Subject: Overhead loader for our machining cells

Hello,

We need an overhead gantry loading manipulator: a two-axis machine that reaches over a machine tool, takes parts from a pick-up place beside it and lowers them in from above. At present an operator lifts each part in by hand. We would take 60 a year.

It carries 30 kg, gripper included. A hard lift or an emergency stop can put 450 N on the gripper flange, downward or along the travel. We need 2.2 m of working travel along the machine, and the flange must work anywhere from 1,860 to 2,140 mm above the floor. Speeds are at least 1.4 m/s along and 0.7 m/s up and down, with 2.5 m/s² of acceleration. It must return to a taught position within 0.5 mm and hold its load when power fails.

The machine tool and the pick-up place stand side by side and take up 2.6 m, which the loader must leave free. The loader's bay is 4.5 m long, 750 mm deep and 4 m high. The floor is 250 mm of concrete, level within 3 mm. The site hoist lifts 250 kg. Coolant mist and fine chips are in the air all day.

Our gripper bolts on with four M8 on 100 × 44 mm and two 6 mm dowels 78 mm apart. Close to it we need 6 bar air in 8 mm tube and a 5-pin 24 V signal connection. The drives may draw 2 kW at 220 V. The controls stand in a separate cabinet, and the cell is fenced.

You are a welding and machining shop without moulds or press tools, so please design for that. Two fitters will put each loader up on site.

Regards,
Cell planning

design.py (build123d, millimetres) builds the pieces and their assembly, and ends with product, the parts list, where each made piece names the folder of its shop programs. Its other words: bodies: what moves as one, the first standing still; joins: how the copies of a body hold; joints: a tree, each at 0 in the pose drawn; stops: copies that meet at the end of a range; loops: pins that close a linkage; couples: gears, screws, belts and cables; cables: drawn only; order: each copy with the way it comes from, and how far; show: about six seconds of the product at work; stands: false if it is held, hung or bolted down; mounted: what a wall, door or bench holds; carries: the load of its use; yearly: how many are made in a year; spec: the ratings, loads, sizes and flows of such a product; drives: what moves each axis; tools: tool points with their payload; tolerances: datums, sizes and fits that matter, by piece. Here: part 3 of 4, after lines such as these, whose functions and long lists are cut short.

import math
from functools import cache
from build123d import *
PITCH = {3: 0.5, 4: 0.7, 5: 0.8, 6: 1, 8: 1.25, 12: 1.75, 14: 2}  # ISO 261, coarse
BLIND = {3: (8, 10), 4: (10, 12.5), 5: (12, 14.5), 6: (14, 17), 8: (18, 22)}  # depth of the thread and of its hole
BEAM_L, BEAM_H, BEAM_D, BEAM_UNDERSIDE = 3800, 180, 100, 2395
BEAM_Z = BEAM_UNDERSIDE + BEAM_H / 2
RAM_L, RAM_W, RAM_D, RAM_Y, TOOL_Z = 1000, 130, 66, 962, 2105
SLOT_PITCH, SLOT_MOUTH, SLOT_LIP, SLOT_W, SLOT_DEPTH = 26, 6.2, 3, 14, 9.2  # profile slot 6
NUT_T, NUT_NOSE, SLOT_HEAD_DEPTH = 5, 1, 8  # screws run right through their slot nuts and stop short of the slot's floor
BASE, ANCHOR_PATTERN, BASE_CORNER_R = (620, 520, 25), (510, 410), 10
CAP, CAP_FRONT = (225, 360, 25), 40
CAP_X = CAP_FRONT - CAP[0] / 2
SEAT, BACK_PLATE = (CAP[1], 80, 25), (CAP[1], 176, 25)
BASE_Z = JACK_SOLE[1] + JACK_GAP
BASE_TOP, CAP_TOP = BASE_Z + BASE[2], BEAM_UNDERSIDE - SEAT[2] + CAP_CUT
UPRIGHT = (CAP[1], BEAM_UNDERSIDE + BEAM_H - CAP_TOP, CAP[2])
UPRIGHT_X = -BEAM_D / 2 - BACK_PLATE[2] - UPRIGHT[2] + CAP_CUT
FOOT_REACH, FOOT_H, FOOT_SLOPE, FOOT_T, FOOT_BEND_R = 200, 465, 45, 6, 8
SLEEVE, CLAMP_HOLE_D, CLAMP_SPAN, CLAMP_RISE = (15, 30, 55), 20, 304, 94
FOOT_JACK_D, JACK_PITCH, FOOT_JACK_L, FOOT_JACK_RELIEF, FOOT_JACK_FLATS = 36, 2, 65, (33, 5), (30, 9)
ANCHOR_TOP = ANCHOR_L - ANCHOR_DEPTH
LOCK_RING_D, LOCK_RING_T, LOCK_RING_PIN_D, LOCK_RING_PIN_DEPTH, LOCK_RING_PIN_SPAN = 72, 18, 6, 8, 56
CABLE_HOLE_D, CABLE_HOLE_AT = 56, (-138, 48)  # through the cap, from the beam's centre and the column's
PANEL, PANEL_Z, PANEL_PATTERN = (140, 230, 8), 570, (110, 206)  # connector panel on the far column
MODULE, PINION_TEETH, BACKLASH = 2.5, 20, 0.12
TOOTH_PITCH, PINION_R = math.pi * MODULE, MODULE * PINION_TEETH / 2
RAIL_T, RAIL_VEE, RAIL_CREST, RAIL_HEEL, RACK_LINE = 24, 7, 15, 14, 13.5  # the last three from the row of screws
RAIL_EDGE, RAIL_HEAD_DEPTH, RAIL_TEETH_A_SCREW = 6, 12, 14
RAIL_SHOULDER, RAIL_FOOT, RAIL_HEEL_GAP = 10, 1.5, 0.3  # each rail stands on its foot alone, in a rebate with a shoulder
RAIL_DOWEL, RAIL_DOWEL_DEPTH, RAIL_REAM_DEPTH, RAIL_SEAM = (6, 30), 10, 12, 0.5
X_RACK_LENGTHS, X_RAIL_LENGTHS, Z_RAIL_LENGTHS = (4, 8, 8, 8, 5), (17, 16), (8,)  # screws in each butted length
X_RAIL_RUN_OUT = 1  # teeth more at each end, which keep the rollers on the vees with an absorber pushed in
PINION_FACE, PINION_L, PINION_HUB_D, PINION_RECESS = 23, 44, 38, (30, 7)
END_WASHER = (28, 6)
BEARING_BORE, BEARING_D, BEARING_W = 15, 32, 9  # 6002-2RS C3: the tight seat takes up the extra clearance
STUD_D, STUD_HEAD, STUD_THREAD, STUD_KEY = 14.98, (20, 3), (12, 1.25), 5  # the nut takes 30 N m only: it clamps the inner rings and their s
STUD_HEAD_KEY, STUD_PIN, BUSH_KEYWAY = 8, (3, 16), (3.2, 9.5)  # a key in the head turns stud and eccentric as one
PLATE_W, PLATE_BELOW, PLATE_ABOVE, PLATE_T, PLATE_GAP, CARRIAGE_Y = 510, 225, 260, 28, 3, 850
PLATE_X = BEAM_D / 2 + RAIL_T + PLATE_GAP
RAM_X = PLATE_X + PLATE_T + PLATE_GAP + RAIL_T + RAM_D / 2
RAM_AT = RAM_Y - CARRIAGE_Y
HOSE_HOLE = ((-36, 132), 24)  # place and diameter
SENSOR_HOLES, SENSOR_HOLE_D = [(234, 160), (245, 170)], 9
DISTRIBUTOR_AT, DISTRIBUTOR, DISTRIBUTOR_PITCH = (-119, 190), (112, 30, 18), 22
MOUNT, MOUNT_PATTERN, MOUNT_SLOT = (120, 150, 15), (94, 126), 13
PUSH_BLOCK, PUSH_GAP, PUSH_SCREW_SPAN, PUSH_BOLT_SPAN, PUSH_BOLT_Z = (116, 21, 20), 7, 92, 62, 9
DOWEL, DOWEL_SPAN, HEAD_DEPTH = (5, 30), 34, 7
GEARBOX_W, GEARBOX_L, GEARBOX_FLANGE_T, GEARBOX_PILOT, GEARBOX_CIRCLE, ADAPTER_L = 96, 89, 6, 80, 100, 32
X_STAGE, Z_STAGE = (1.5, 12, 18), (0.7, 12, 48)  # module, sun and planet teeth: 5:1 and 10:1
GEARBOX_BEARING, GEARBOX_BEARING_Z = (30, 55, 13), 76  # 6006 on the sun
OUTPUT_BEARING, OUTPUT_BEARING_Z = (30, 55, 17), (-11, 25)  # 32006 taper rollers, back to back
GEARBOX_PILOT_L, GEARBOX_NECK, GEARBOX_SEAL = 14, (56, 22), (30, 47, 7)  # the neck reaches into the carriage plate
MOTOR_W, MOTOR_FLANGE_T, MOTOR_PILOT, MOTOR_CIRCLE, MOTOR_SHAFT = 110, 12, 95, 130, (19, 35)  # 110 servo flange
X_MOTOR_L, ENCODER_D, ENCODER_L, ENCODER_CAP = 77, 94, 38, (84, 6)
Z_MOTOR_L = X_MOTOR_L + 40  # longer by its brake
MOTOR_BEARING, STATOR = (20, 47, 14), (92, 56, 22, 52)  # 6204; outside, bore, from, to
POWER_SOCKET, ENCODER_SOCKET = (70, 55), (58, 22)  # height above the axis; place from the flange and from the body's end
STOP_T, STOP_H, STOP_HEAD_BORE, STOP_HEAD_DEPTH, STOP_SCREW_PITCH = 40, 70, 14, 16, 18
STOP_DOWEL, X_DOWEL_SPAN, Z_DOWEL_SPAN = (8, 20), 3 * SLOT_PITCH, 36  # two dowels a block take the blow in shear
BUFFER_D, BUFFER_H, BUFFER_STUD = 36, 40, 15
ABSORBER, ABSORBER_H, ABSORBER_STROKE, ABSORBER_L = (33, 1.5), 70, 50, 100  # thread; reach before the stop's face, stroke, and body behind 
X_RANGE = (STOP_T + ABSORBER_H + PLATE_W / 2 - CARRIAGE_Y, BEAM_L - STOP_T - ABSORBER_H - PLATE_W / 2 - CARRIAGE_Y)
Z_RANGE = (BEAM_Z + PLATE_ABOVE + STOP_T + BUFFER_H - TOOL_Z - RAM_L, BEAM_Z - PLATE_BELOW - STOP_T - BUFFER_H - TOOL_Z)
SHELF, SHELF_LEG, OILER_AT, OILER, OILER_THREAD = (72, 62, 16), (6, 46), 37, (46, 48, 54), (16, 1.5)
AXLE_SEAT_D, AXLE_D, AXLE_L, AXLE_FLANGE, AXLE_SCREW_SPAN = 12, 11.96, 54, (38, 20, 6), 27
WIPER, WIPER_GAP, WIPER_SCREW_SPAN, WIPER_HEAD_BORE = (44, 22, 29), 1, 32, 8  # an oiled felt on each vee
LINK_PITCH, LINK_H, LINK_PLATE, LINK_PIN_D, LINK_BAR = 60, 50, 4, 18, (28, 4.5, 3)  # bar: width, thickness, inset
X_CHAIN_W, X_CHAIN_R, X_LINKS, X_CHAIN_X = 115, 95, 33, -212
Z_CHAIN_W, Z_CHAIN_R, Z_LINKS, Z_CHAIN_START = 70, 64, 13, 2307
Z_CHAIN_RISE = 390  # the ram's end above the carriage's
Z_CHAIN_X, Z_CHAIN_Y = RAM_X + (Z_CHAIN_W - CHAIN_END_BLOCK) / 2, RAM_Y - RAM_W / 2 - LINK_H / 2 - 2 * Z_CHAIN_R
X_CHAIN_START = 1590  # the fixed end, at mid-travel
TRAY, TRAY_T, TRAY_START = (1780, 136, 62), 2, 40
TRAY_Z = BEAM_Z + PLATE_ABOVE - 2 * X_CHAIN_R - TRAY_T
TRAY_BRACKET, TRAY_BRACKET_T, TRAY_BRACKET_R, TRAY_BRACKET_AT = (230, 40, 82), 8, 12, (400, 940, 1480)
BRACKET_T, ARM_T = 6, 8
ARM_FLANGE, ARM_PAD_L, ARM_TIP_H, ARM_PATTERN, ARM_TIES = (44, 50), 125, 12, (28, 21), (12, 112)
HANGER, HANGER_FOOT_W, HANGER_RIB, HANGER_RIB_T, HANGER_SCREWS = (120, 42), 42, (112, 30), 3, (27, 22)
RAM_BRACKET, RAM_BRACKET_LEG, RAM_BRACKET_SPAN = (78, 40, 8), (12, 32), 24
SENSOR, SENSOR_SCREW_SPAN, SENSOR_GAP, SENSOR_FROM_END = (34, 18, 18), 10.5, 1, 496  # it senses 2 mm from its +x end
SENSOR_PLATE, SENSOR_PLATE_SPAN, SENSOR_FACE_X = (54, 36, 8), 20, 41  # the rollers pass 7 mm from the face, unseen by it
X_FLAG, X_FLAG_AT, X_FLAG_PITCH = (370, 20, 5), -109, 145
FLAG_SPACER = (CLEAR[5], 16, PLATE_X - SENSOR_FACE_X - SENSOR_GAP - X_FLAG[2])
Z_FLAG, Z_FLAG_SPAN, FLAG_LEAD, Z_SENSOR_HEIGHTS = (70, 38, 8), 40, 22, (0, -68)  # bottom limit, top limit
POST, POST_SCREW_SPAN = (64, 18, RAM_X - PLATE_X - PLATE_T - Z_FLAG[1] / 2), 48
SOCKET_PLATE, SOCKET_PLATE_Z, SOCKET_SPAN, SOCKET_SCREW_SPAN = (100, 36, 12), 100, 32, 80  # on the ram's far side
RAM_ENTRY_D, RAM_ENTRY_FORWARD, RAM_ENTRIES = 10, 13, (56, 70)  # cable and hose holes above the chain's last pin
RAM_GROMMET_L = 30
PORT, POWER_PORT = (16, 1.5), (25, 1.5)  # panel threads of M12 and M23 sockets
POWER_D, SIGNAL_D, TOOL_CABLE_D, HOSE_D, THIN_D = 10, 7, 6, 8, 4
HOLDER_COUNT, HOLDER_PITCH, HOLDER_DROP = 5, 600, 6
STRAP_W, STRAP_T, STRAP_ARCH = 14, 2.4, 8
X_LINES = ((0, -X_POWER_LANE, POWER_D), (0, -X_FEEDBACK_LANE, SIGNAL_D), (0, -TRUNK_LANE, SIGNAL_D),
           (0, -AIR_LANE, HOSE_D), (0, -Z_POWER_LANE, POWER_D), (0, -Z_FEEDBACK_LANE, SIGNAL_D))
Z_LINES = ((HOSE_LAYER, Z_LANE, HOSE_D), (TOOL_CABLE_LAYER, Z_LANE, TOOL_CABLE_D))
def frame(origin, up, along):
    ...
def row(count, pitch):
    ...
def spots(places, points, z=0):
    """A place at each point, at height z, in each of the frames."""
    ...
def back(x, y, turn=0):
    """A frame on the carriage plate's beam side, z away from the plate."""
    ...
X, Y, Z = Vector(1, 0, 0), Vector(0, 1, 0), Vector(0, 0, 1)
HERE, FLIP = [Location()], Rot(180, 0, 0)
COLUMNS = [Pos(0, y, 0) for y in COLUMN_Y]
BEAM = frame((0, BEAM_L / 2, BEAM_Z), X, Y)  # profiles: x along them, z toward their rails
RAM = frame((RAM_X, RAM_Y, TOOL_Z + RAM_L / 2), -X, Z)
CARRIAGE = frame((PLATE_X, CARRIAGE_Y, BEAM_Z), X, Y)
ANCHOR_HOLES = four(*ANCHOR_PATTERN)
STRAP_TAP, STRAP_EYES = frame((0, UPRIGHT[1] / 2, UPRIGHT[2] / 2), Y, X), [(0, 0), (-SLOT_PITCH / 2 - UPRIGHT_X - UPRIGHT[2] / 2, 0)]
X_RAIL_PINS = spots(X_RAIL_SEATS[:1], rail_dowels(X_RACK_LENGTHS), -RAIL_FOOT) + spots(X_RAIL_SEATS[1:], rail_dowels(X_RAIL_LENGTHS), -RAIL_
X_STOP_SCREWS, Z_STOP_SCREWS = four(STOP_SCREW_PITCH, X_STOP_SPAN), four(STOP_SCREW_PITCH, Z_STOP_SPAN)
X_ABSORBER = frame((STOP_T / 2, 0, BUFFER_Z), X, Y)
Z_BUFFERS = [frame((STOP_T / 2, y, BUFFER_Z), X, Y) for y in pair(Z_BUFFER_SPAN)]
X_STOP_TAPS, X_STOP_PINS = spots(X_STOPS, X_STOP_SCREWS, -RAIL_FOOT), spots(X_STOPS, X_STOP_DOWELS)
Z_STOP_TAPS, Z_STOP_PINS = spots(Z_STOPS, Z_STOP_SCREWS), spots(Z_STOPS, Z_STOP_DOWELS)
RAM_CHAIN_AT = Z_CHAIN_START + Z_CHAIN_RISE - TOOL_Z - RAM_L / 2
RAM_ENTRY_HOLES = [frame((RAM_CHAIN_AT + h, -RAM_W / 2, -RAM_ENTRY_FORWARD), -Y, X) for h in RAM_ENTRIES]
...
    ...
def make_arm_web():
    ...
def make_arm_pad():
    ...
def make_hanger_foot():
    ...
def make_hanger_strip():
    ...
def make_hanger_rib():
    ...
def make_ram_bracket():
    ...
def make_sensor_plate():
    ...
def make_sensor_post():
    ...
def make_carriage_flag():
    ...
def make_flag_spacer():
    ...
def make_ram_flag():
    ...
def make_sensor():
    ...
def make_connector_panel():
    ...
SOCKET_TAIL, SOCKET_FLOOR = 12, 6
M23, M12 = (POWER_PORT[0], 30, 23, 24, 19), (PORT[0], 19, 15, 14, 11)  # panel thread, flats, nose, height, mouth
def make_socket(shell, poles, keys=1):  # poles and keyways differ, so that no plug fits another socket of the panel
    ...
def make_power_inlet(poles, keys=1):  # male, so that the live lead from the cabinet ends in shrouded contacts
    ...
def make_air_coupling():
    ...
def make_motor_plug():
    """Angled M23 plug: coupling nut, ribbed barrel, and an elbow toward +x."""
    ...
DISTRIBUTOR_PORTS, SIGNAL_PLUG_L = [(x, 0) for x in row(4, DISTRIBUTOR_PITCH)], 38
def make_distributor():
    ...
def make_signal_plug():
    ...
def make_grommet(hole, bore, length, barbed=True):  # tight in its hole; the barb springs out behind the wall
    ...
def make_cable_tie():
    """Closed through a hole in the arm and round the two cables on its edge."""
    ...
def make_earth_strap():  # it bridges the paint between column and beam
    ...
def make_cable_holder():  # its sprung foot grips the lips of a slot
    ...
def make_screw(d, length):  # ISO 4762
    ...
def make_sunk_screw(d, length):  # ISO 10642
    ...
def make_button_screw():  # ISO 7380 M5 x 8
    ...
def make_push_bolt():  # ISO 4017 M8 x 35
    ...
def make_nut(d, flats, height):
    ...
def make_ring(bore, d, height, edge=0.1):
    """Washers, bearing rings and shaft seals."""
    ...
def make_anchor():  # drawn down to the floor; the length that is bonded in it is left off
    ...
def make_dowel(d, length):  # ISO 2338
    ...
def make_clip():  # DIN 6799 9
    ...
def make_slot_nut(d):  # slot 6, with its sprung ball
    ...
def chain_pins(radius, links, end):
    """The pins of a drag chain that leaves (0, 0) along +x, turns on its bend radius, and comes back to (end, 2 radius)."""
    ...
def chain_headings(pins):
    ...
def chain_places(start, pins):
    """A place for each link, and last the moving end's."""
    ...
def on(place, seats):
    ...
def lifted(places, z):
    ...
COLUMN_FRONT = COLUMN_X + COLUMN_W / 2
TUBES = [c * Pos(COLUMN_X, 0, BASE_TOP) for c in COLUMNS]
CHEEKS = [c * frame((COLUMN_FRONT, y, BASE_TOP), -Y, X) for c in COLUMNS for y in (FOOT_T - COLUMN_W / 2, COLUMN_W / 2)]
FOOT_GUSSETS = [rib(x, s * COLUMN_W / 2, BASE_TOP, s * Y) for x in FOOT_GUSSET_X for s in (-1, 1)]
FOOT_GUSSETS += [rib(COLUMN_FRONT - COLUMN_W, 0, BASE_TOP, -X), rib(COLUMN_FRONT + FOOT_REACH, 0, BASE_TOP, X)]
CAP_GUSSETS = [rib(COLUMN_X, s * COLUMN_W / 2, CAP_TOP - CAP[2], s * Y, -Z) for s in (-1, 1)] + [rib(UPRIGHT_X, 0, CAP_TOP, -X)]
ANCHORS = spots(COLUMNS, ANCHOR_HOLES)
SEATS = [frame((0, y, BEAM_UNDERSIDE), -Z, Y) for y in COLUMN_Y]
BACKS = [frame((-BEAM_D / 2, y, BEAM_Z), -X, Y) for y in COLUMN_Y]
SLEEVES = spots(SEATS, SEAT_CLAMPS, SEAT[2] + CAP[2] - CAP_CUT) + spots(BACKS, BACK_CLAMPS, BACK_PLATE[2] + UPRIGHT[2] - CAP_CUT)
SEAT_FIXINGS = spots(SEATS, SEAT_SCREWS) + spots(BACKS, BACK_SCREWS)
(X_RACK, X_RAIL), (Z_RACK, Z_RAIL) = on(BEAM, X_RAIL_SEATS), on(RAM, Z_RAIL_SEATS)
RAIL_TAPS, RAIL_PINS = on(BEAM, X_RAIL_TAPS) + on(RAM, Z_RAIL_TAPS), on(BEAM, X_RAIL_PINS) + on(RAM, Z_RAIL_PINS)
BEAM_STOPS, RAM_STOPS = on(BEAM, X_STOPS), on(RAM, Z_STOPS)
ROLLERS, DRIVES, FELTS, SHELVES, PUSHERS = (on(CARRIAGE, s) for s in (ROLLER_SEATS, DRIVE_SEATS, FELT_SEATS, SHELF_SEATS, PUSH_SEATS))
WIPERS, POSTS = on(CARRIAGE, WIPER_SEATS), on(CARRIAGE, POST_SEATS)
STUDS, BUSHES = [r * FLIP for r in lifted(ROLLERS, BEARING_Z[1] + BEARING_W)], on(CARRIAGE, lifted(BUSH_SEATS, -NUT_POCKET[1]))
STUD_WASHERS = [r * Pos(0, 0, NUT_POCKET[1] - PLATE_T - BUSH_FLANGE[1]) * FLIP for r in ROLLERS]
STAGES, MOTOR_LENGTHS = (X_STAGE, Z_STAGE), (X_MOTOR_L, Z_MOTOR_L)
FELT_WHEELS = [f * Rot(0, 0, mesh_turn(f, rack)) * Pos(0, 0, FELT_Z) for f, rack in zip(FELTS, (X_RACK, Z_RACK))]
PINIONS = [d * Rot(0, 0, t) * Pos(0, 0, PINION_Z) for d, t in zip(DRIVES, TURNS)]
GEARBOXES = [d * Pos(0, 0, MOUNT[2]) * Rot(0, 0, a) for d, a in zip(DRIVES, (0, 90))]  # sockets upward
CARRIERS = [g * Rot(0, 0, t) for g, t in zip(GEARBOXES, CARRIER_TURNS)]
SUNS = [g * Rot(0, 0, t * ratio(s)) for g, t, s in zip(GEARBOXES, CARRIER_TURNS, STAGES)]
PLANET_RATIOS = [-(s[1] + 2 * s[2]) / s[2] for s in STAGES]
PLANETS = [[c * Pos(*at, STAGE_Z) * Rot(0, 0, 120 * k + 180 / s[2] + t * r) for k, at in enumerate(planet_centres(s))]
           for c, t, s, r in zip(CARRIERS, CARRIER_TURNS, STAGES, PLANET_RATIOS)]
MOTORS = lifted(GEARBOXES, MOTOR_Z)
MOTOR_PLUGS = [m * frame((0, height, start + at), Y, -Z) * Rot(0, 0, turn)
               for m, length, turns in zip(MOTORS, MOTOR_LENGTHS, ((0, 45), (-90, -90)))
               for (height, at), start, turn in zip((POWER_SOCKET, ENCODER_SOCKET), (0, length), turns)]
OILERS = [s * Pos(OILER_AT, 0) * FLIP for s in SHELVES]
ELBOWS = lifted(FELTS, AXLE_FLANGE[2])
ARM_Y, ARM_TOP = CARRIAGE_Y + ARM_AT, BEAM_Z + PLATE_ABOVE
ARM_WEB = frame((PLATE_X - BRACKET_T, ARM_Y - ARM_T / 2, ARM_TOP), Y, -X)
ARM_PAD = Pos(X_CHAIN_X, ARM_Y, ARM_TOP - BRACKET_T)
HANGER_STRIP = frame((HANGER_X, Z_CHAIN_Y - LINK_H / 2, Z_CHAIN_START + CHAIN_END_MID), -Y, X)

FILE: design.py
TRAYS = [frame((X_CHAIN_X, TRAY_START + k * TRAY[0], TRAY_Z), Z, Y) for k in range(2)]
TRAY_BRACKETS = [frame((-BEAM_D / 2, t.position.Y + y, TRAY_Z), -Z, -X) for t in TRAYS for y in TRAY_BRACKET_AT]
TRAY_FIXINGS = [b * s for b in TRAY_BRACKETS for s in TRAY_BRACKET_SCREWS]
X_CHAIN = frame((X_CHAIN_X, X_CHAIN_START, TRAY_Z + TRAY_T + LINK_H / 2), -X, -Y)
Z_CHAIN = frame((Z_CHAIN_X, Z_CHAIN_Y, Z_CHAIN_START), X, -Z)
CHAINS = {"X": (X_CHAIN_R, X_LINKS, X_CHAIN_START - ARM_Y + CHAIN_END_MID), "Z": (Z_CHAIN_R, Z_LINKS, -Z_CHAIN_RISE)}
CLOSING_PIN = {"X": 0, "Z": Z_LINKS}
*X_CHAIN_LINKS, X_CHAIN_END = chain_places(X_CHAIN, chain_pins(*CHAINS["X"]))
*Z_CHAIN_LINKS, Z_CHAIN_END = chain_places(Z_CHAIN, chain_pins(*CHAINS["Z"]))
RAM_END_SCREWS = lifted(on(Z_CHAIN_END, chain_end_holes(Z_CHAIN_W, 1)), RAM_END_GRIP - LINK_H)
RAM_BRACKET_PLACE = RAM * frame((RAM_CHAIN_AT + CHAIN_END_MID, -RAM_W / 2, -RAM_D / 2), -Z, Y)
FLAG_OFFSET = Z_FLAG[0] / 2 - FLAG_LEAD  # from a ram flag's middle to its sensor, when the buffers touch
RAM_FLAGS = [frame((RAM_X, RAM_Y + RAM_W / 2, BEAM_Z + height - end + side * FLAG_OFFSET), Y, Z) for height, end, side in zip(Z_SENSOR_HEIGHTS, Z_RANGE, (1, -1))]
CARRIAGE_FLAG = CARRIAGE * X_FLAG_SEAT * Pos(0, 0, FLAG_SPACER[2])
SENSOR_PLATES = [frame((SENSOR_PLATE_X, y, BEAM_UNDERSIDE), -Z, X) for y in (SENSOR_FROM_END, BEAM_L - SENSOR_FROM_END)]
SENSORS = spots(SENSOR_PLATES, [(SENSOR_AT, 0)], SENSOR_PLATE[2]) + [post * ON_POST for post in POSTS]
STRAPS = [c * Pos(UPRIGHT_X + UPRIGHT[2] / 2, 0, CAP_TOP + UPRIGHT[1]) for c in COLUMNS]
BEAM_NUTS = SEAT_FIXINGS + lifted(TRAY_FIXINGS, -TRAY_BRACKET_T)
BEAM_NUTS += [p * Rot(0, 0, 90) for p in spots(SENSOR_PLATES, SENSOR_PLATE_SCREWS) + spots(STRAPS, STRAP_EYES[1:])]
SOCKET_PLATE_PLACE = RAM * SOCKET_PLATE_SEAT
RAM_NUTS = [p * Rot(0, 0, 90) for p in spots([RAM_BRACKET_PLACE], RAM_BRACKET_SCREWS)] + spots([SOCKET_PLATE_PLACE], SOCKET_PLATE_SCREWS)
SLOT_NUTS = BEAM_NUTS + RAM_NUTS
PANEL_PLACE = TUBES[1] * PANEL_SEAT
EARTH_POINTS = spots([PANEL_PLACE], EARTH_SCREW) + spots(STRAPS, STRAP_EYES, STRAP_T)
TOOL_SOCKET, TOOL_COUPLING = spots([SOCKET_PLATE_PLACE], TOOL_PORTS, SOCKET_PLATE[2])
POWER_SOCKETS, SIGNAL_SOCKETS, AIR_INLETS = (spots([PANEL_PLACE], ports, PANEL[2]) for ports in (POWER_PORTS, SIGNAL_PORTS, AIR_PORT))
Z_ENCODER_SOCKET, TRUNK_SOCKET, X_ENCODER_SOCKET, FAR_LIMIT_SOCKET, NEAR_LIMIT_SOCKET = SIGNAL_SOCKETS
SIGNAL_PLUGS = spots([CARRIAGE * DISTRIBUTOR_SEAT], DISTRIBUTOR_PORTS, DISTRIBUTOR[2])
CABLE_HOLDERS = [Pos(-SLOT_PITCH / 2, BEAM_L / 2 + y, BEAM_UNDERSIDE) * FLIP for y in row(HOLDER_COUNT, HOLDER_PITCH)]
CAP_GROMMET, PLATE_GROMMET = COLUMNS[1] * Pos(*CABLE_HOLE_AT, CAP_TOP), CARRIAGE * back(*HOSE_HOLE[0])
SENSOR_GROMMETS = [CARRIAGE * back(*hole) for hole in SENSOR_HOLES]

if __name__ == "__main__":
    assembly = Compound(children=[
        *[c * make_base_plate() for c in lifted(COLUMNS, BASE_Z)],  # Base plate
        TUBES[0] * make_column_tube(),  # Column tube-1
        TUBES[1] * make_cable_column_tube(),  # Cable column tube-1
        *[p * make_foot_cheek() for p in CHEEKS],  # Foot cheek
        *[c * Pos(COLUMN_FRONT + FOOT_REACH, 0, BASE_TOP) * make_foot_front() for c in COLUMNS],  # Foot front
        *[c * g * make_foot_gusset() for c in COLUMNS for g in FOOT_GUSSETS],  # Foot gusset
        *[c * Pos(CAP_X, 0, CAP_TOP - CAP[2]) * make_cap_plate() for c in COLUMNS],  # Cap plate
        *[c * frame((UPRIGHT_X, 0, CAP_TOP + UPRIGHT[1] / 2), X, Y) * make_cap_upright() for c in COLUMNS],  # Cap upright
        *[c * g * make_cap_gusset() for c in COLUMNS for g in CAP_GUSSETS],  # Cap gusset
        *[p * make_foot_jack() for p in ANCHORS],  # Foot jack
        *[p * make_lock_ring() for p in lifted(ANCHORS, BASE_TOP)],  # Lock ring
        *[p * make_anchor() for p in lifted(ANCHORS, ANCHOR_TOP)],  # Anchor
        *[p * make_ring(21, 37, 3) for p in lifted(ANCHORS, FOOT_JACK_L)],  # Anchor washer
        *[p * make_nut(20, 30, 18) for p in lifted(ANCHORS, FOOT_JACK_L + 3)],  # Anchor nut
        *[p * make_clamp_sleeve() for p in SLEEVES],  # Clamp sleeve
        *[p * make_screw(14, 100) for p in lifted(SLEEVES, SLEEVE[2])],  # Beam screw

        BEAM * make_beam(),  # Beam-1
        *[p * make_seat_plate() for p in SEATS],  # Seat plate
        *[p * make_back_plate() for p in BACKS],  # Back plate
        *[p * make_screw(6, 25) for p in lifted(SEAT_FIXINGS, SEAT[2] - SLOT_HEAD_DEPTH)],  # Seat screw
        *[p * make_slot_nut(6) for p in lifted(SLOT_NUTS, -SLOT_LIP)],  # Slot nut
        X_RACK * make_rail(X_RACK_LENGTHS, True, X_RAIL_RUN_OUT),  # X rack-1
        X_RAIL * make_rail(X_RAIL_LENGTHS, False, X_RAIL_RUN_OUT),  # X rail-1
        *[p * make_beam_stop() for p in BEAM_STOPS],  # Beam stop

        RAM * make_ram(),  # Ram-1
        Z_RACK * make_rail(Z_RAIL_LENGTHS, True),  # Z rack-1
        Z_RAIL * make_rail(Z_RAIL_LENGTHS, False, dowelled=False),  # Z rail-1
        *[p * make_ram_stop() for p in RAM_STOPS],  # Ram stop
        *[p * make_screw(6, 25) for p in lifted(RAIL_TAPS, RAIL_FOOT + RAIL_T - RAIL_HEAD_DEPTH)],  # Rail screw
        *[p * make_dowel(*RAIL_DOWEL) for p in lifted(RAIL_PINS, -RAIL_DOWEL_DEPTH)],  # Rail dowel
        *[p * make_screw(8, 70) for p in spots(BEAM_STOPS, X_STOP_SCREWS, STOP_H - STOP_HEAD_DEPTH)],  # Stop screw
        *[p * make_screw(8, 70) for p in spots(RAM_STOPS, Z_STOP_SCREWS, STOP_H - STOP_HEAD_DEPTH)],  # Stop screw

        *[p * make_dowel(*STOP_DOWEL) for p in lifted(on(BEAM, X_STOP_PINS) + on(RAM, Z_STOP_PINS), -STOP_DOWEL[1] / 2)],  # Stop dowel
        *[s * X_ABSORBER * make_shock_absorber() for s in BEAM_STOPS],  # Shock absorber
        *[s * b * make_buffer() for s in RAM_STOPS for b in Z_BUFFERS],  # Buffer

        CARRIAGE * make_carriage_plate(),  # Carriage plate-1
        *[p * make_roller() for p in lifted(ROLLERS, ROLLER_MID)],  # Roller
        *[p * make_ring(21, BEARING_D, BEARING_W, 0.3) for z in BEARING_Z for p in lifted(ROLLERS, z)],  # Bearing outer ring
        *[p * make_ring(BEARING_BORE, 20.4, BEARING_W, 0.3) for z in BEARING_Z for p in lifted(ROLLERS, z)],  # Bearing inner ring
        *[p * make_bearing_spacer() for p in lifted(ROLLERS, BEARING_Z[0] + BEARING_W)],  # Bearing spacer
        *[p * make_stand_off() for p in ROLLERS],  # Stand off
        *[p * make_roller_stud() for p in STUDS],  # Roller stud
        *[STUDS[n - 1] * STUD_PIN_HOLE * Pos(0, 0, STUD_PIN_PROUD - STUD_PIN[1]) * make_dowel(*STUD_PIN) for n in SET_ROLLERS],  # Stud pin
        *[BUSHES[n - 1] * make_eccentric_bush() for n in SET_ROLLERS],  # Eccentric bush
        *[BUSHES[n - 1] * make_datum_bush() for n in DATUM_ROLLERS],  # Datum bush
        *[p * make_ring(13, 24, 2.5) for p in STUD_WASHERS],  # Stud washer
        *[p * make_nut(12, 18, 10.8) for p in lifted(STUD_WASHERS, 2.5)],  # Stud nut

        DRIVES[0] * make_gearbox_plate(),  # Gearbox plate-1
        DRIVES[1] * make_notched_gearbox_plate(),  # Notched gearbox plate-1
        *[p * make_ring(8.4, 16, 1.6) for p in spots(DRIVES, MOUNT_SCREWS, MOUNT[2])],  # Mount washer
        *[p * make_screw(8, 30) for p in spots(DRIVES, MOUNT_SCREWS, MOUNT[2] + 1.6)],  # Mount screw
        *[p * make_push_block() for p in PUSHERS],  # Push block
        *[p * make_screw(6, 25) for p in spots(PUSHERS, PUSH_SCREWS, PUSH_BLOCK[2] - HEAD_DEPTH)],  # Push block screw
        *[p * make_dowel(*DOWEL) for p in spots(PUSHERS, DOWELS, PUSH_BLOCK[2] - DOWEL[1])],  # Dowel
        *[p * b * Pos(0, 0, 35 - PUSH_BLOCK[1] - PUSH_GAP) * make_push_bolt() for p in PUSHERS for b in PUSH_BOLTS],  # Push bolt
        *[p * b * make_nut(8, 13, 4) for p in PUSHERS for b in PUSH_BOLTS],  # Push bolt nut
        *[p * FLIP * make_screw(6, 20) for p in spots(DRIVES, GEARBOX_SCREWS, HEAD_DEPTH)],  # Gearbox screw
        *[p * make_nut(6, 10, 5.2) for p in spots(DRIVES, GEARBOX_SCREWS, MOUNT[2] + GEARBOX_FLANGE_T)],  # Gearbox nut
        *[p * make_pinion() for p in PINIONS],  # Pinion
        *[c * KEY_SEAT * make_key() for c in CARRIERS],  # Key
        *[p * FLIP * make_end_washer() for p in lifted(PINIONS, PINION_RECESS[1])],  # End washer
        *[p * FLIP * make_sunk_screw(8, 20) for p in lifted(PINIONS, PINION_RECESS[1] - END_WASHER[1])],  # Pinion screw
        *[p * make_screw(8, 25) for p in spots(MOTORS, MOTOR_SCREWS, MOTOR_FLANGE_T)],  # Motor screw

        GEARBOXES[0] * make_gearbox_housing(X_STAGE),  # X gearbox housing-1
        GEARBOXES[0] * Pos(0, 0, GEARBOX_L) * make_gearbox_adapter(),  # X gearbox adapter-1
        GEARBOXES[0] * Pos(0, 0, -GEARBOX_NECK[1]) * make_ring(*GEARBOX_SEAL, 0.5),  # X gearbox seal-1
        *[GEARBOXES[0] * Pos(0, 0, z) * make_ring(*OUTPUT_BEARING, 1) for z in OUTPUT_BEARING_Z],  # X output bearing
        GEARBOXES[0] * Pos(0, 0, GEARBOX_BEARING_Z) * make_ring(*GEARBOX_BEARING, 1),  # X gearbox bearing-1
        CARRIERS[0] * make_carrier(X_STAGE),  # X carrier-1
        *[p * make_planet(X_STAGE) for p in PLANETS[0]],  # X planet
        SUNS[0] * make_sun(X_STAGE),  # X sun-1
        SUNS[0] * CLAMP_SCREW * make_screw(6, 20),  # X clamp screw-1
        MOTORS[0] * make_motor_case(X_MOTOR_L),  # X motor case-1
        MOTORS[0] * make_stator(),  # X stator-1
        MOTORS[0] * make_rotor(X_MOTOR_L),  # X rotor-1
        *[MOTORS[0] * Pos(0, 0, z) * make_ring(*MOTOR_BEARING, 1) for z in motor_bearing_z(X_MOTOR_L)],  # X motor bearing
        MOTORS[0] * Pos(0, 0, X_MOTOR_L + 20) * make_encoder_board(),  # X encoder board-1
        MOTORS[0] * Pos(0, 0, X_MOTOR_L + ENCODER_L) * make_encoder_cap(),  # X encoder cap-1

        GEARBOXES[1] * make_gearbox_housing(Z_STAGE),  # Z gearbox housing-1
        GEARBOXES[1] * Pos(0, 0, GEARBOX_L) * make_gearbox_adapter(),  # Z gearbox adapter-1
        GEARBOXES[1] * Pos(0, 0, -GEARBOX_NECK[1]) * make_ring(*GEARBOX_SEAL, 0.5),  # Z gearbox seal-1
        *[GEARBOXES[1] * Pos(0, 0, z) * make_ring(*OUTPUT_BEARING, 1) for z in OUTPUT_BEARING_Z],  # Z output bearing
        GEARBOXES[1] * Pos(0, 0, GEARBOX_BEARING_Z) * make_ring(*GEARBOX_BEARING, 1),  # Z gearbox bearing-1
        CARRIERS[1] * make_carrier(Z_STAGE),  # Z carrier-1
        *[p * make_planet(Z_STAGE) for p in PLANETS[1]],  # Z planet
        SUNS[1] * make_sun(Z_STAGE),  # Z sun-1
        SUNS[1] * CLAMP_SCREW * make_screw(6, 20),  # Z clamp screw-1
        MOTORS[1] * make_motor_case(Z_MOTOR_L),  # Z motor case-1
        MOTORS[1] * make_stator(),  # Z stator-1
        MOTORS[1] * make_rotor(Z_MOTOR_L),  # Z rotor-1
        *[MOTORS[1] * Pos(0, 0, z) * make_ring(*MOTOR_BEARING, 1) for z in motor_bearing_z(Z_MOTOR_L)],  # Z motor bearing
        MOTORS[1] * make_brake(),  # Z brake-1
        MOTORS[1] * Pos(0, 0, Z_MOTOR_L + 20) * make_encoder_board(),  # Z encoder board-1
        MOTORS[1] * Pos(0, 0, Z_MOTOR_L + ENCODER_L) * make_encoder_cap(),  # Z encoder cap-1

        *[p * make_felt_axle() for p in FELTS],  # Felt axle
        *[p * make_screw(4, 12) for p in spots(FELTS, AXLE_SCREWS, AXLE_FLANGE[2])],  # Axle screw
        *[p * make_felt_pinion() for p in FELT_WHEELS],  # Felt pinion
        *[p * make_clip() for p in lifted(FELTS, CLIP_Z + 0.05)],  # Clip
        *[p * make_oil_elbow() for p in ELBOWS],  # Oil elbow
        *[p * make_oiler_shelf() for p in SHELVES],  # Oiler shelf
        *[p * s * make_screw(5, 16) for p in SHELVES for s in SHELF_SCREWS],  # Shelf screw
        *[p * make_oiler() for p in OILERS],  # Oiler
        *[p * make_wiper_housing() for p in WIPERS],  # Wiper housing
        *[p * make_wiper_felt() for p in WIPERS],  # Wiper felt
        *[p * make_screw(4, 30) for p in spots(WIPERS, WIPER_SCREWS, WIPER[2] - HEAD_DEPTH)],  # Wiper screw

        *[p * make_tray_bracket() for p in TRAY_BRACKETS],  # Tray bracket
        *[p * make_screw(6, 16) for p in TRAY_FIXINGS],  # Tray bracket screw
        *[p * make_chain_tray() for p in TRAYS],  # Chain tray
        *[p * make_button_screw() for p in spots(TRAYS, TRAY_SCREWS, TRAY_T)],  # Tray screw
        CARRIAGE * ARM_SEAT * make_arm_flange(),  # Arm flange-1
        ARM_WEB * make_arm_web(),  # Arm web-1
        ARM_PAD * make_arm_pad(),  # Arm pad-1
        CARRIAGE * HANGER_SEAT * make_hanger_foot(),  # Hanger foot-1
        HANGER_STRIP * make_hanger_strip(),  # Hanger strip-1
        HANGER_STRIP * frame((-HANGER[0] / 2, HANGER_RIB_T / 2, BRACKET_T), -Y, X) * make_hanger_rib(),  # Hanger rib-1
        *[p * make_screw(6, 25) for p in spots([CARRIAGE * ARM_SEAT], ARM_SCREWS, BRACKET_T)],  # Arm screw
        *[p * make_screw(6, 16) for p in spots([CARRIAGE * HANGER_SEAT], HANGER_FOOT_SCREWS, BRACKET_T)],  # Hanger screw
        RAM_BRACKET_PLACE * make_ram_bracket(),  # Ram bracket-1
        *[p * make_screw(6, 16) for p in spots([RAM_BRACKET_PLACE], RAM_BRACKET_SCREWS, RAM_BRACKET[2])],  # Ram bracket screw
        X_CHAIN * make_chain_end(X_CHAIN_W, X_CHAIN_R, -1, X_LINES),  # X chain fixed end-1
        *[p * make_chain_link(X_CHAIN_W, X_CHAIN_R, ribbed=True) for p in X_CHAIN_LINKS],  # X chain link
        X_CHAIN_END * make_chain_end(X_CHAIN_W, X_CHAIN_R, 1, X_LINES),  # X chain moving end-1
        Z_CHAIN * make_chain_end(Z_CHAIN_W, Z_CHAIN_R, -1, Z_LINES),  # Z chain fixed end-1
        *[p * make_chain_link(Z_CHAIN_W, Z_CHAIN_R) for p in Z_CHAIN_LINKS],  # Z chain link
        Z_CHAIN_END * make_chain_end(Z_CHAIN_W, Z_CHAIN_R, 1, Z_LINES, on_ram=True),  # Z chain moving end-1
        *[p * FLIP * make_screw(5, 16) for p in spots(TRAYS[:1], TRAY_CHAIN_SCREWS) + spots([ARM_PAD], PAD_SCREWS)],  # Chain screw
        *[p * make_screw(5, 16) for p in spots([HANGER_STRIP], HANGER_CHAIN_SCREWS, BRACKET_T)],  # Chain screw
        *[p * make_screw(5, 30) for p in RAM_END_SCREWS],  # Ram chain screw
        *[p * make_slot_nut(5) for p in lifted(RAM_END_SCREWS[:2], -RAM_END_GRIP - SLOT_LIP)],  # Ram chain nut

        *[p * make_sensor_plate() for p in SENSOR_PLATES],  # Sensor plate
        *[p * make_screw(6, 16) for p in spots(SENSOR_PLATES, SENSOR_PLATE_SCREWS, SENSOR_PLATE[2])],  # Sensor plate screw
        *[p * make_sensor_post() for p in POSTS],  # Sensor post
        *[p * make_sensor() for p in SENSORS],  # Sensor
        *[p * make_screw(3, 25) for p in spots(SENSORS, SENSOR_SCREWS, SENSOR[2])],  # Sensor screw
        *[p * make_screw(6, 45) for p in spots(POSTS, POST_SCREWS, POST[2] - HEAD_DEPTH)],  # Post screw
        CARRIAGE_FLAG * make_carriage_flag(),  # Carriage flag-1
        *[p * make_flag_spacer() for p in spots([CARRIAGE_FLAG], X_FLAG_SCREWS, -FLAG_SPACER[2])],  # Flag spacer
        *[p * make_sunk_screw(5, 45) for p in spots([CARRIAGE_FLAG], X_FLAG_SCREWS, X_FLAG[2])],  # Carriage flag screw
        *[p * make_ram_flag() for p in RAM_FLAGS],  # Ram flag
        *[p * make_sunk_screw(5, 16) for p in spots(RAM_FLAGS, Z_FLAG_SCREWS, Z_FLAG[2])],  # Ram flag screw
        *[p * make_slot_nut(5) for p in spots(RAM_FLAGS, Z_FLAG_SCREWS, -SLOT_LIP)],  # Ram flag nut
        *[p * make_motor_plug() for p in MOTOR_PLUGS[::2]],  # Power plug
        *[p * make_motor_plug() for p in MOTOR_PLUGS[1::2]],  # Feedback plug
        CARRIAGE * DISTRIBUTOR_SEAT * make_distributor(),  # Distributor-1
        *[p * make_screw(4, 25) for p in spots([CARRIAGE * DISTRIBUTOR_SEAT], DISTRIBUTOR_SCREWS, DISTRIBUTOR[2])],  # Distributor screw
        *[p * make_signal_plug() for p in SIGNAL_PLUGS[:-1]],  # Signal plug
        SIGNAL_PLUGS[-1] * make_signal_plug(),  # Trunk plug-1
        *[frame((PLATE_X - BRACKET_T - x, ARM_Y, ARM_TOP), X, Y) * make_cable_tie() for x in ARM_TIES],  # Cable tie
        *[p * make_cable_holder() for p in CABLE_HOLDERS],  # Cable holder
        PLATE_GROMMET * make_grommet(HOSE_HOLE[1], HOSE_HOLE[1] - 4, PLATE_T),  # Plate grommet-1
        *[p * make_grommet(SENSOR_HOLE_D, THIN_D, PLATE_T) for p in SENSOR_GROMMETS],  # Sensor grommet
        RAM * RAM_ENTRY_HOLES[0] * make_grommet(RAM_ENTRY_D, TOOL_CABLE_D, RAM_GROMMET_L, False),  # Ram grommet-1
        RAM * RAM_ENTRY_HOLES[1] * make_grommet(RAM_ENTRY_D, HOSE_D, RAM_GROMMET_L, False),  # Hose grommet-1
        CAP_GROMMET * make_grommet(CABLE_HOLE_D, CABLE_HOLE_D - 4, CAP[2]),  # Cap grommet-1
        PANEL_PLACE * make_connector_panel(),  # Connector panel-1
        *[p * make_screw(6, 16) for p in spots([PANEL_PLACE], PANEL_SCREWS, PANEL[2])],  # Panel screw
        *[p * make_earth_strap() for p in STRAPS],  # Earth strap
        *[p * make_ring(6.4, 12, 1.6) for p in EARTH_POINTS],  # Earth washer
        *[p * make_screw(6, 12) for p in lifted(EARTH_POINTS, 1.6)],  # Earth screw
        POWER_SOCKETS[0] * make_power_inlet(6),  # Power socket-1
        POWER_SOCKETS[1] * make_power_inlet(8, 2),  # Power and brake socket-1
        X_ENCODER_SOCKET * make_socket(M12, 8),  # X encoder socket-1
        Z_ENCODER_SOCKET * make_socket(M12, 8, 4),  # Z encoder socket-1
        TRUNK_SOCKET * make_socket(M12, 12),  # Trunk socket-1
        FAR_LIMIT_SOCKET * make_socket(M12, 5, 2),  # Far limit socket-1
        *[p * make_socket(M12, 5) for p in (NEAR_LIMIT_SOCKET, TOOL_SOCKET)],  # Signal socket
        *[p * make_air_coupling() for p in AIR_INLETS + [TOOL_COUPLING]],  # Air coupling
        SOCKET_PLATE_PLACE * make_socket_plate(),  # Socket plate-1
        *[p * make_screw(6, 12) for p in spots([SOCKET_PLATE_PLACE], SOCKET_PLATE_SCREWS, SOCKET_PLATE[2] - SLOT_HEAD_DEPTH)],  # Socket plate screw
    ])


# Parts list

def made(name, material, finish, threads=None):
    return {name: {"folder": name.lower().replace(" ", "_"), "material": material, "finish": finish, **({"threads": threads} if threads else {})}}


def bought(name, what, material, finish, grams, threads=None):
    return {name: {"bought": what, "material": material, "finish": finish, "grams": grams, **({"threads": threads} if threads else {})}}


def point(place, x=0, y=0, z=0):
    return [round(v, 4) for v in (place * Pos(x, y, z)).position]


def way(place, x=0, y=0, z=1):
    return [round(v, 6) for v in ((place * Pos(x, y, z)).position - place.position).normalized()]


def thread(places, d, pitch, depth, male=False):
    return [{"male": male, "d": d, "pitch": pitch, "from": point(p), "to": point(p, z=-depth)} for p in places]


def drive_unit(axis, stage, length):
    gearbox = f"planetary gearbox 96 square, {ratio(stage):g}:1, 5 arcmin, 100 N m, output on taper rollers"
    motor = "AC servo motor 110, 220 V 1000 W, 3.2 N m, 3000 rpm, absolute encoder" + (", 24 V spring brake 8 N m" if axis == "Z" else "")
    sockets = [frame((0, height + 10, start + at), Y, X) for (height, at), start in ((POWER_SOCKET, 0), (ENCODER_SOCKET, length))]
    return {
        **bought(f"{axis} gearbox housing", gearbox, "steel", "#8f877b paint", 2900),
        **bought(f"{axis} gearbox adapter", gearbox, "aluminium", "aluminium", 740, thread(spots(HERE, MOTOR_SCREWS, ADAPTER_L), 8, PITCH[8], BLIND[8][0])),
        **bought(f"{axis} gearbox seal", gearbox, "steel", "black rubber", 15),
        **bought(f"{axis} gearbox bearing", gearbox, "steel", "steel", 115),
        **bought(f"{axis} output bearing", gearbox, "steel", "steel", 170),
        **bought(f"{axis} carrier", gearbox, "steel", "steel", 780, thread([Pos(0, 0, SHAFT_END) * FLIP], 8, PITCH[8], BLIND[8][0])),
        **bought(f"{axis} planet", gearbox, "steel", "steel", 55 if axis == "X" else 95),
        **bought(f"{axis} sun", gearbox, "steel", "steel", 300, thread([CLAMP_SCREW * Pos(0, 0, -11)], 6, PITCH[6], 14)),
        **bought(f"{axis} clamp screw", gearbox, "steel", BLACK, 7, thread(HERE, 6, PITCH[6], 20, male=True)),
        **bought(f"{axis} motor case", motor, "aluminium", "black paint", round(12 * length + 400), thread(sockets, 23, 1, 10, male=True)),
        **bought(f"{axis} stator", motor, "steel", "copper", 1250),
        **bought(f"{axis} rotor", motor, "steel", "steel", 850),
        **bought(f"{axis} motor bearing", motor, "steel", "steel", 105),
        **bought(f"{axis} encoder board", motor, "FR4", "green plastic", 20),
        **bought(f"{axis} encoder cap", motor, "aluminium", "#8d949b paint", 55),
        **(bought("Z brake", motor, "steel", "zinc steel", 1200) if axis == "Z" else {}),
    }


def drag_chain(axis, width, radius, grams):
    chain = f"drag chain 35 x {width - 4 * LINK_PLATE}, pitch {LINK_PITCH}, R{radius}"
    inserts = lambda end: thread(chain_end_holes(width, end), 5, PITCH[5], LINK_H)
    return {
        **bought(f"{axis} chain link", f"{chain}, link", "PA6-GF30", "black plastic", grams),
        **bought(f"{axis} chain fixed end", f"{chain}, end link with pins and strain relief", "PA6-GF30", "black plastic", grams + 20, inserts(-1)),
        **bought(f"{axis} chain moving end", f"{chain}, end link with bores and strain relief",
                 "PA6-GF30", "black plastic", grams + 20, inserts(1) if axis == "X" else None),
    }


def signal_socket(name, code, poles):  # IEC 61076-2
    return bought(name, f"panel socket M12, {code}-coded, {poles} pins, 30 V", "brass", "chrome", 20, thread(HERE, *PORT, SOCKET_TAIL, male=True))


S235, C45, ALUMINIUM, PROFILE = "mild steel S235", "steel C45", "aluminium 6061-T6", "aluminium 6063-T6"
WHITE, GREY, BLACK = "white paint", "#d4d5d2 paint", "blackened steel"
FASTENERS = {
    "Anchor": f"ROD M20x{ANCHOR_TOP}", "Anchor washer": "ISO7089 M20", "Anchor nut": "ISO4032 M20", "Beam screw": "ISO4762 M14x100",
    "Seat screw": "ISO4762 M6x25", "Rail screw": "ISO4762 M6x25", "Stop screw": "ISO4762 M8x70", "Mount washer": "ISO7089 M8",
    "Mount screw": "ISO4762 M8x30", "Push block screw": "ISO4762 M6x25", "Push bolt": "ISO4017 M8x35", "Push bolt nut": "ISO4035 M8",
    "Gearbox screw": "ISO4762 M6x20", "Gearbox nut": "ISO4032 M6", "Pinion screw": "ISO10642 M8x20", "Motor screw": "ISO4762 M8x25",
    "Axle screw": "ISO4762 M4x12", "Clip": "DIN6799 9", "Shelf screw": "ISO4762 M5x16", "Wiper screw": "ISO4762 M4x30",
    "Tray bracket screw": "ISO4762 M6x16", "Tray screw": "ISO7380 M5x8", "Arm screw": "ISO4762 M6x25", "Hanger screw": "ISO4762 M6x16",
    "Ram bracket screw": "ISO4762 M6x16", "Chain screw": "ISO4762 M5x16", "Ram chain screw": "ISO4762 M5x30",
    "Sensor plate screw": "ISO4762 M6x16", "Sensor screw": "ISO4762 M3x25", "Carriage flag screw": "ISO10642 M5x45",
    "Post screw": "ISO4762 M6x45", "Ram flag screw": "ISO10642 M5x16", "Distributor screw": "ISO4762 M4x25", "Panel screw": "ISO4762 M6x16",
    "Socket plate screw": "ISO4762 M6x12",
}
BRIGHT_PARTS = {
    "Stud washer": "ISO7089 M12", "Stud nut": "ISO4032 M12x1.25",
    "Dowel": "ISO2338 5x30", "Rail dowel": "ISO2338 6x30", "Stop dowel": "ISO2338 8x20", "Stud pin": "ISO2338 3x16",
    "Earth washer": "ISO7089 M6", "Earth screw": "ISO4762 M6x12",
}
GUIDE = f"vee guideway {RAIL_T} mm with locating foot, hardened and ground"
X_RAIL_L, Z_RAIL_L = round(rail_teeth(X_RAIL_LENGTHS, X_RAIL_RUN_OUT) * TOOTH_PITCH), round(rail_teeth(Z_RAIL_LENGTHS) * TOOTH_PITCH)
ROLLER_BEARING = f"deep groove ball bearing 6002-2RS C3, {BEARING_BORE} x {BEARING_D} x {BEARING_W}"
LUBRICATOR = f"track lubricator for a {RAIL_T} mm vee guideway, with oiled felt wiper"
PIECES = {
    **made("Base plate", S235, WHITE, thread(spots(HERE, ANCHOR_HOLES, BASE[2]), FOOT_JACK_D, JACK_PITCH, BASE[2])),
    **made("Column tube", S235, WHITE),
    **made("Cable column tube", S235, WHITE),
    **made("Foot cheek", S235, WHITE),
    **made("Foot front", S235, WHITE),
    **made("Foot gusset", S235, WHITE),
    **made("Cap gusset", S235, WHITE),
    **made("Cap plate", S235, WHITE),
    **made("Cap upright", S235, WHITE),
    **made("Foot jack", C45, BLACK, thread([Pos(0, 0, JACK_THREAD[1])], FOOT_JACK_D, JACK_PITCH, JACK_THREAD[1] - JACK_THREAD[0], male=True)),
    **made("Lock ring", C45, BLACK, thread([FLIP], FOOT_JACK_D, JACK_PITCH, LOCK_RING_T)),
    **made("Clamp sleeve", C45, BLACK),
    **made("Seat plate", ALUMINIUM, "aluminium"),
    **made("Back plate", ALUMINIUM, "aluminium"),
    **made("Beam", PROFILE, "aluminium"),  # left bare, being longer than the anodising tank
    **made("Beam stop", ALUMINIUM, "aluminium"),
    **made("Ram", PROFILE, "aluminium"),
    **made("Ram stop", ALUMINIUM, "aluminium"),
    **made("Carriage plate", ALUMINIUM, "aluminium"),
    **made("Roller", "bearing steel 100Cr6", "steel"),
    **made("Roller stud", "alloy steel 42CrMo4", BLACK, thread([Pos(0, 0, STUD_L)], *STUD_THREAD, STUD_L - STUD_SHANK_L - STUD_RELIEF[1], male=True)),
    **made("Bearing spacer", C45, BLACK),
    **made("Stand off", C45, BLACK),
    **made("Eccentric bush", C45, BLACK),
    **made("Gearbox plate", ALUMINIUM, "aluminium"),
    **made("Push block", ALUMINIUM, "aluminium"),
    **made("Pinion", "case-hardening steel 16MnCr5", "steel"),
    **made("End washer", C45, BLACK),
    **made("Felt axle", C45, BLACK),
    **made("Oiler shelf", ALUMINIUM, "aluminium"),
    **made("Tray bracket", S235, "zinc steel"),
    **made("Chain tray", "steel DC01", WHITE),
    **made("Arm flange", S235, GREY),
    **made("Arm web", S235, GREY),
    **made("Arm pad", S235, GREY),
    **made("Hanger foot", S235, GREY),
    **made("Hanger strip", S235, GREY),
    **made("Hanger rib", S235, GREY),
    **made("Ram bracket", ALUMINIUM, "aluminium"),
    **made("Sensor plate", S235, "zinc steel"),

    **made("Sensor post", ALUMINIUM, "aluminium"),
    **made("Carriage flag", S235, BLACK),
    **made("Ram flag", S235, BLACK),
    **made("Connector panel", ALUMINIUM, "aluminium"),
    **made("Socket plate", ALUMINIUM, "aluminium"),
    **made("Notched gearbox plate", ALUMINIUM, "aluminium"),
    **made("Datum bush", C45, BLACK),
    **made("Flag spacer", C45, BLACK),
    **{name: {"bought": size, "finish": BLACK} for name, size in FASTENERS.items()},
    **{f"Bearing {ring} ring": {"bought": ROLLER_BEARING, "material": "bearing steel 100Cr6", "finish": "steel"} for ring in ("outer", "inner")},
    **{name: {"bought": size} for name, size in BRIGHT_PARTS.items()},
    **bought("Slot nut", "T-slot nut for profile, slot 6, M6, slide-in with ball, steel", "mild steel", "zinc steel", 7.7, thread([Pos(0, 0, NUT_NOSE)], 6, PITCH[6], NUT_T + NUT_NOSE)),
    **bought("Ram chain nut", "T-slot nut for profile, slot 6, M5, slide-in with ball, steel", "mild steel", "zinc steel", 8.1, thread([Pos(0, 0, NUT_NOSE)], 5, PITCH[5], NUT_T + NUT_NOSE)),
    **bought("Ram flag nut", "T-slot nut for profile, slot 6, M5, slide-in with ball, steel", "mild steel", "zinc steel", 8.1, thread([Pos(0, 0, NUT_NOSE)], 5, PITCH[5], NUT_T + NUT_NOSE)),
    **bought("Key", "parallel key DIN6885 A 6 x 6 x 32, steel C45", C45, "steel", 9),
    **bought("X rack", f"{GUIDE}, with rack module {MODULE}, {X_RAIL_L} long as a matched set of {len(X_RACK_LENGTHS)}", C45, "steel", 18400),
    **bought("X rail", f"{GUIDE}, {X_RAIL_L} long as a matched set of {len(X_RAIL_LENGTHS)}", C45, "steel", 18800),
    **bought("Z rack", f"{GUIDE}, with rack module {MODULE}, {Z_RAIL_L} long", C45, "steel", 4450),
    **bought("Z rail", f"{GUIDE}, {Z_RAIL_L} long", C45, "steel", 4550),
    **bought("Wiper housing", LUBRICATOR, "PA6", "black plastic", 20),
    **bought("Wiper felt", LUBRICATOR, "felt", "#d9d4c4 plastic", 4),
    **bought("Buffer", "parabolic rubber buffer 36 x 40, stud M8", "rubber NR", "black rubber", 45, thread(HERE, 8, PITCH[8], BUFFER_STUD, male=True)),
    **bought("Shock absorber", "hydraulic shock absorber M33 x 1.5 with lock nut, stroke 50, 310 J a stroke, for 190 kg effective mass", "steel", BLACK, 550, thread(HERE, *ABSORBER, ABSORBER_L, male=True)),
    **drive_unit("X", X_STAGE, X_MOTOR_L),
    **drive_unit("Z", Z_STAGE, Z_MOTOR_L),
    **drag_chain("X", X_CHAIN_W, X_CHAIN_R, 105),
    **drag_chain("Z", Z_CHAIN_W, Z_CHAIN_R, 90),
    **bought("Felt pinion", f"lubricating pinion, module {MODULE}, {PINION_TEETH} teeth, with plain bush", "felt", "#d9d4c4 plastic", 20),
    **bought("Oil elbow", "swivel oil connector M6, angled, for 4 mm tube, 10 bar", "brass", "chrome", 8, thread(HERE, 6, PITCH[6], 5, male=True)),
    **bought("Oiler", "drip-feed oiler 70 ml, M16 x 1.5, for 4 mm tube", "brass", "#c9c6c4 plastic", 140, thread(HERE, *OILER_THREAD, SHELF[2], male=True)),
    **bought("Sensor", "inductive proximity sensor, 18 mm block, 24 V, PNP, normally closed, flush, range 2 mm", "PBT", "#c8702a plastic", 40),
    **bought("Power plug", "angled plug M23, 6 pins, keyed, 630 V 28 A", "zinc", "black plastic", 120, thread([FLIP], 23, 1, 11)),
    **bought("Feedback plug", "angled plug M23, 12 pins, keyed, 160 V 7 A", "zinc", "black plastic", 110, thread([FLIP], 23, 1, 11)),
    **bought("Distributor", "passive M12 distributor, three ports of 5 pins and a trunk of 12, 30 V 4 A", "PBT", "black plastic", 70, thread(spots(HERE, DISTRIBUTOR_PORTS, DISTRIBUTOR[2]), 12, 1, 9)),
    **bought("Signal plug", "field-wired plug M12 A, straight, 5 pins, 30 V 2 A", "PA6", "black plastic", 15, thread(HERE, 12, 1, 8, male=True)),
    **bought("Trunk plug", "field-wired plug M12 A, straight, 12 pins, 30 V 1.5 A", "PA6", "black plastic", 15, thread(HERE, 12, 1, 8, male=True)),
    **bought("Power socket", "panel socket M23, male, 6 pins, keyed, 630 V 28 A", "zinc", "chrome", 60, thread(HERE, *POWER_PORT, SOCKET_TAIL, male=True)),
    **bought("Power and brake socket", "panel socket M23, male, 8 pins, keyed, 630 V 28 A", "zinc", "chrome", 60, thread(HERE, *POWER_PORT, SOCKET_TAIL, male=True)),
    **signal_socket("X encoder socket", "A", 8), **signal_socket("Z encoder socket", "X", 8), **signal_socket("Trunk socket", "A", 12),
    **signal_socket("Far limit socket", "B", 5), **signal_socket("Signal socket", "A", 5),
    **bought("Air coupling", "push-in bulkhead coupling, 8 mm tube, 10 bar", "brass", "chrome", 25, thread(HERE, *PORT, SOCKET_TAIL, male=True)),
    **bought("Cable tie", "nylon bundling strap 3.6 x 140, closed and trimmed, 180 N", "PA6", "white plastic", 0.6),
    **bought("Cable holder", "cable clip for profile slot 6, for a 4 mm lead", "PA6", "black plastic", 1.3),
    **bought("Plate grommet", "rubber sleeve grommet for a 24 mm hole", "rubber", "black rubber", 5),
    **bought("Cap grommet", "rubber sleeve grommet for a 56 mm hole", "rubber", "black rubber", 12),
    **bought("Sensor grommet", "rubber sleeve grommet for a 9 mm hole and a 4 mm lead", "rubber", "black rubber", 2),
    **bought("Ram grommet", "rubber sleeve grommet for a 10 mm hole and a 6 mm lead", "rubber", "black rubber", 2),
    **bought("Hose grommet", "rubber sleeve grommet for a 10 mm hole and an 8 mm line", "rubber", "black rubber", 1.5),
    **bought("Earth strap", "braided earth strap 16 mm2, tinned, two pressed M6 eyes", "copper", "zinc steel", 22),
}


# Bodies, joints and gearing

def copies(name, first, last=None):
    """copies("Pin", 3) names the first three, copies("Pin", 4, 6) the next."""
    return [f"{name}-{k}" for k in (range(first, last + 1) if last else range(1, first + 1))]


def counted(counts):
    return [copy for name, count in counts.items() for copy in copies(name, count)]


def gearbox_shell(a):
    return counted({f"{a} gearbox housing": 1, f"{a} gearbox adapter": 1, f"{a} gearbox seal": 1, f"{a} gearbox bearing": 1, f"{a} output bearing": 2})


def motor_shell(a):
    return counted({f"{a} motor case": 1, f"{a} stator": 1, f"{a} motor bearing": 2, f"{a} encoder board": 1, f"{a} encoder cap": 1, "Z brake": int(a == "Z")})


def hinge(name, parent, place, **more):
    return {"name": name, "type": "hinge", "on": parent, "moves": name, "at": point(place), "axis": way(place), **more}


def link_carrier(axis, n):
    """Each drag chain hangs from the carriage, and the pin at its other end closes the loop."""
    return n - 1 if n <= CLOSING_PIN[axis] else n + 1


def chain_bends(axis, travel=0):
    """The angle of each link to the one that carries it, when its axis has moved so far."""
    radius, links, end = CHAINS[axis]
    headings = [0] + chain_headings(chain_pins(radius, links, end - travel)) + [180]
    return [headings[n] - headings[link_carrier(axis, n)] for n in range(1, links + 1)]


RAM_SLOT_NUTS = copies("Slot nut", len(BEAM_NUTS) + 1, len(SLOT_NUTS))
BEAM_DOWELS, RAM_DOWELS = copies("Rail dowel", len(X_RAIL_PINS)), copies("Rail dowel", len(X_RAIL_PINS) + 1, len(RAIL_PINS))
BODIES = {
    "frame": ["Beam-1"],
    "carriage": counted({
        "Carriage plate": 1, "Bearing inner ring": 16, "Bearing spacer": 8, "Stand off": 8, "Roller stud": 8, "Stud pin": 4,
        "Eccentric bush": 4, "Datum bush": 4, "Stud washer": 8, "Stud nut": 8, "Gearbox plate": 1, "Notched gearbox plate": 1,
        "Mount washer": 8, "Mount screw": 8, "Push block": 2, "Push block screw": 4, "Dowel": 4, "Push bolt": 4,
        "Push bolt nut": 4, "Gearbox screw": 8, "Gearbox nut": 8, "Motor screw": 8, "Felt axle": 2, "Axle screw": 4, "Clip": 2, "Oil elbow": 2,
        "Oiler shelf": 2, "Shelf screw": 4, "Oiler": 2, "Arm flange": 1, "Arm web": 1, "Arm pad": 1, "Arm screw": 4, "Hanger foot": 1,
        "Hanger strip": 1, "Hanger rib": 1, "Hanger screw": 2, "X chain moving end": 1, "Z chain fixed end": 1, "Sensor post": 2, "Post screw": 4,
        "Carriage flag": 1, "Flag spacer": 3, "Carriage flag screw": 3, "Power plug": 2, "Feedback plug": 2, "Distributor": 1, "Distributor screw": 2,
        "Signal plug": 3, "Trunk plug": 1, "Cable tie": 2, "Plate grommet": 1, "Sensor grommet": 2, "Wiper housing": 4, "Wiper felt": 4, "Wiper screw": 8,
    }) + copies("Chain screw", 5, 12) + copies("Sensor", 3, 4) + copies("Sensor screw", 5, 8) + [c for a in "XZ" for c in gearbox_shell(a) + motor_shell(a)],
    "ram": counted({
        "Ram": 1, "Z rack": 1, "Z rail": 1, "Ram stop": 2, "Ram bracket": 1, "Ram bracket screw": 2, "Z chain moving end": 1, "Ram chain screw": 4,
        "Ram chain nut": 2, "Ram flag": 2, "Ram flag screw": 4, "Ram flag nut": 4, "Socket plate": 1, "Socket plate screw": 2, "Ram grommet": 1, "Hose grommet": 1,
    }) + copies("Rail screw", 67, 82) + RAM_DOWELS + copies("Stop screw", 9, 16) + copies("Stop dowel", 5, 8) + copies("Buffer", 4)
    + RAM_SLOT_NUTS + ["Signal socket-2", "Air coupling-2"],
}
JOINTS = [
    {"name": "X", "type": "slide", "on": "frame", "moves": "carriage", "at": point(CARRIAGE, z=-ROLLER_MID), "axis": [0, 1, 0], "range": X_RANGE},
    {"name": "Z", "type": "slide", "on": "carriage", "moves": "ram", "at": point(CARRIAGE, RAM_AT, 0, PLATE_T + ROLLER_MID), "axis": [0, 0, 1], "range": Z_RANGE},
]
COUPLES, JOINS, LOOPS = [], [], []
ROLLER_TRACKS = ["X rail-1", "X rack-1", "X rail-1", "X rack-1", "Z rack-1", "Z rack-1", "Z rail-1", "Z rail-1"]
for n, (place, track) in enumerate(zip(lifted(ROLLERS, ROLLER_MID), ROLLER_TRACKS), 1):
    rings = [f"Bearing outer ring-{n}", f"Bearing outer ring-{n + 8}"]
    BODIES[f"roller {n}"] = [f"Roller-{n}", *rings]
    JOINTS.append(hinge(f"roller {n}", "carriage", place))
    COUPLES.append({"follows": f"roller {n}", "drive": track[0], "between": [f"Roller-{n}", track], "friction": True})
    JOINS += [[ring, f"Roller-{n}", "press"] for ring in rings]

for k, (a, stage) in enumerate(zip("XZ", STAGES)):
    degrees_a_mm = math.degrees(1 / PINION_R)
    BODIES[f"{a} pinion"] = [f"Pinion-{k + 1}", f"{a} carrier-1", f"Key-{k + 1}", f"End washer-{k + 1}", f"Pinion screw-{k + 1}"]
    BODIES[f"{a} rotor"] = [f"{a} rotor-1", f"{a} sun-1", f"{a} clamp screw-1"]
    BODIES[f"{a} felt"] = [f"Felt pinion-{k + 1}"]
    JOINTS += [hinge(f"{a} pinion", "carriage", GEARBOXES[k]), hinge(f"{a} rotor", "carriage", MOTORS[k]), hinge(f"{a} felt", "carriage", FELT_WHEELS[k])]
    COUPLES += [
        {"follows": f"{a} pinion", "drive": a, "ratio": degrees_a_mm, "between": [f"Pinion-{k + 1}", f"{a} rack-1"]},
        {"follows": f"{a} felt", "drive": a, "ratio": degrees_a_mm, "between": [f"Felt pinion-{k + 1}", f"{a} rack-1"]},
        {"follows": f"{a} rotor", "drive": f"{a} pinion", "ratio": ratio(stage), "between": [f"{a} sun-1", f"{a} carrier-1"], "unit": True},
    ]
    JOINS.append([f"{a} sun-1", f"{a} rotor-1", "clamp"])
    for n, place in enumerate(PLANETS[k], 1):
        BODIES[f"{a} planet {n}"] = [f"{a} planet-{n}"]
        JOINTS.append(hinge(f"{a} planet {n}", f"{a} pinion", place))
        COUPLES.append({"follows": f"{a} planet {n}", "drive": f"{a} pinion", "ratio": PLANET_RATIOS[k], "between": [f"{a} planet-{n}", f"{a} carrier-1"], "unit": True})

for a, first, last, pins in (("X", "frame", "carriage", X_CHAIN_LINKS + [X_CHAIN_END]), ("Z", "carriage", "ram", Z_CHAIN_LINKS + [Z_CHAIN_END])):
    radius, count, _ = CHAINS[a]
    links, bends, closing = [first] + [f"{a} link {n}" for n in range(1, count + 1)] + [last], chain_bends(a), CLOSING_PIN[a]
    for n in [*range(1, closing + 1), *range(count, closing, -1)]:
        carrier, bend = link_carrier(a, n), bends[n - 1]
        swing = sorted((-bend, (n - carrier) * (fullest_bend(radius) + 0.1) - bend))  # from straight to the bend radius
        BODIES[links[n]] = [f"{a} chain link-{n}"]
        JOINTS.append(hinge(links[n], links[carrier], pins[min(n, carrier)], range=swing, limp=True))
    LOOPS.append({"between": links[closing:closing + 2], "at": point(pins[closing]), "axis": way(pins[closing])})
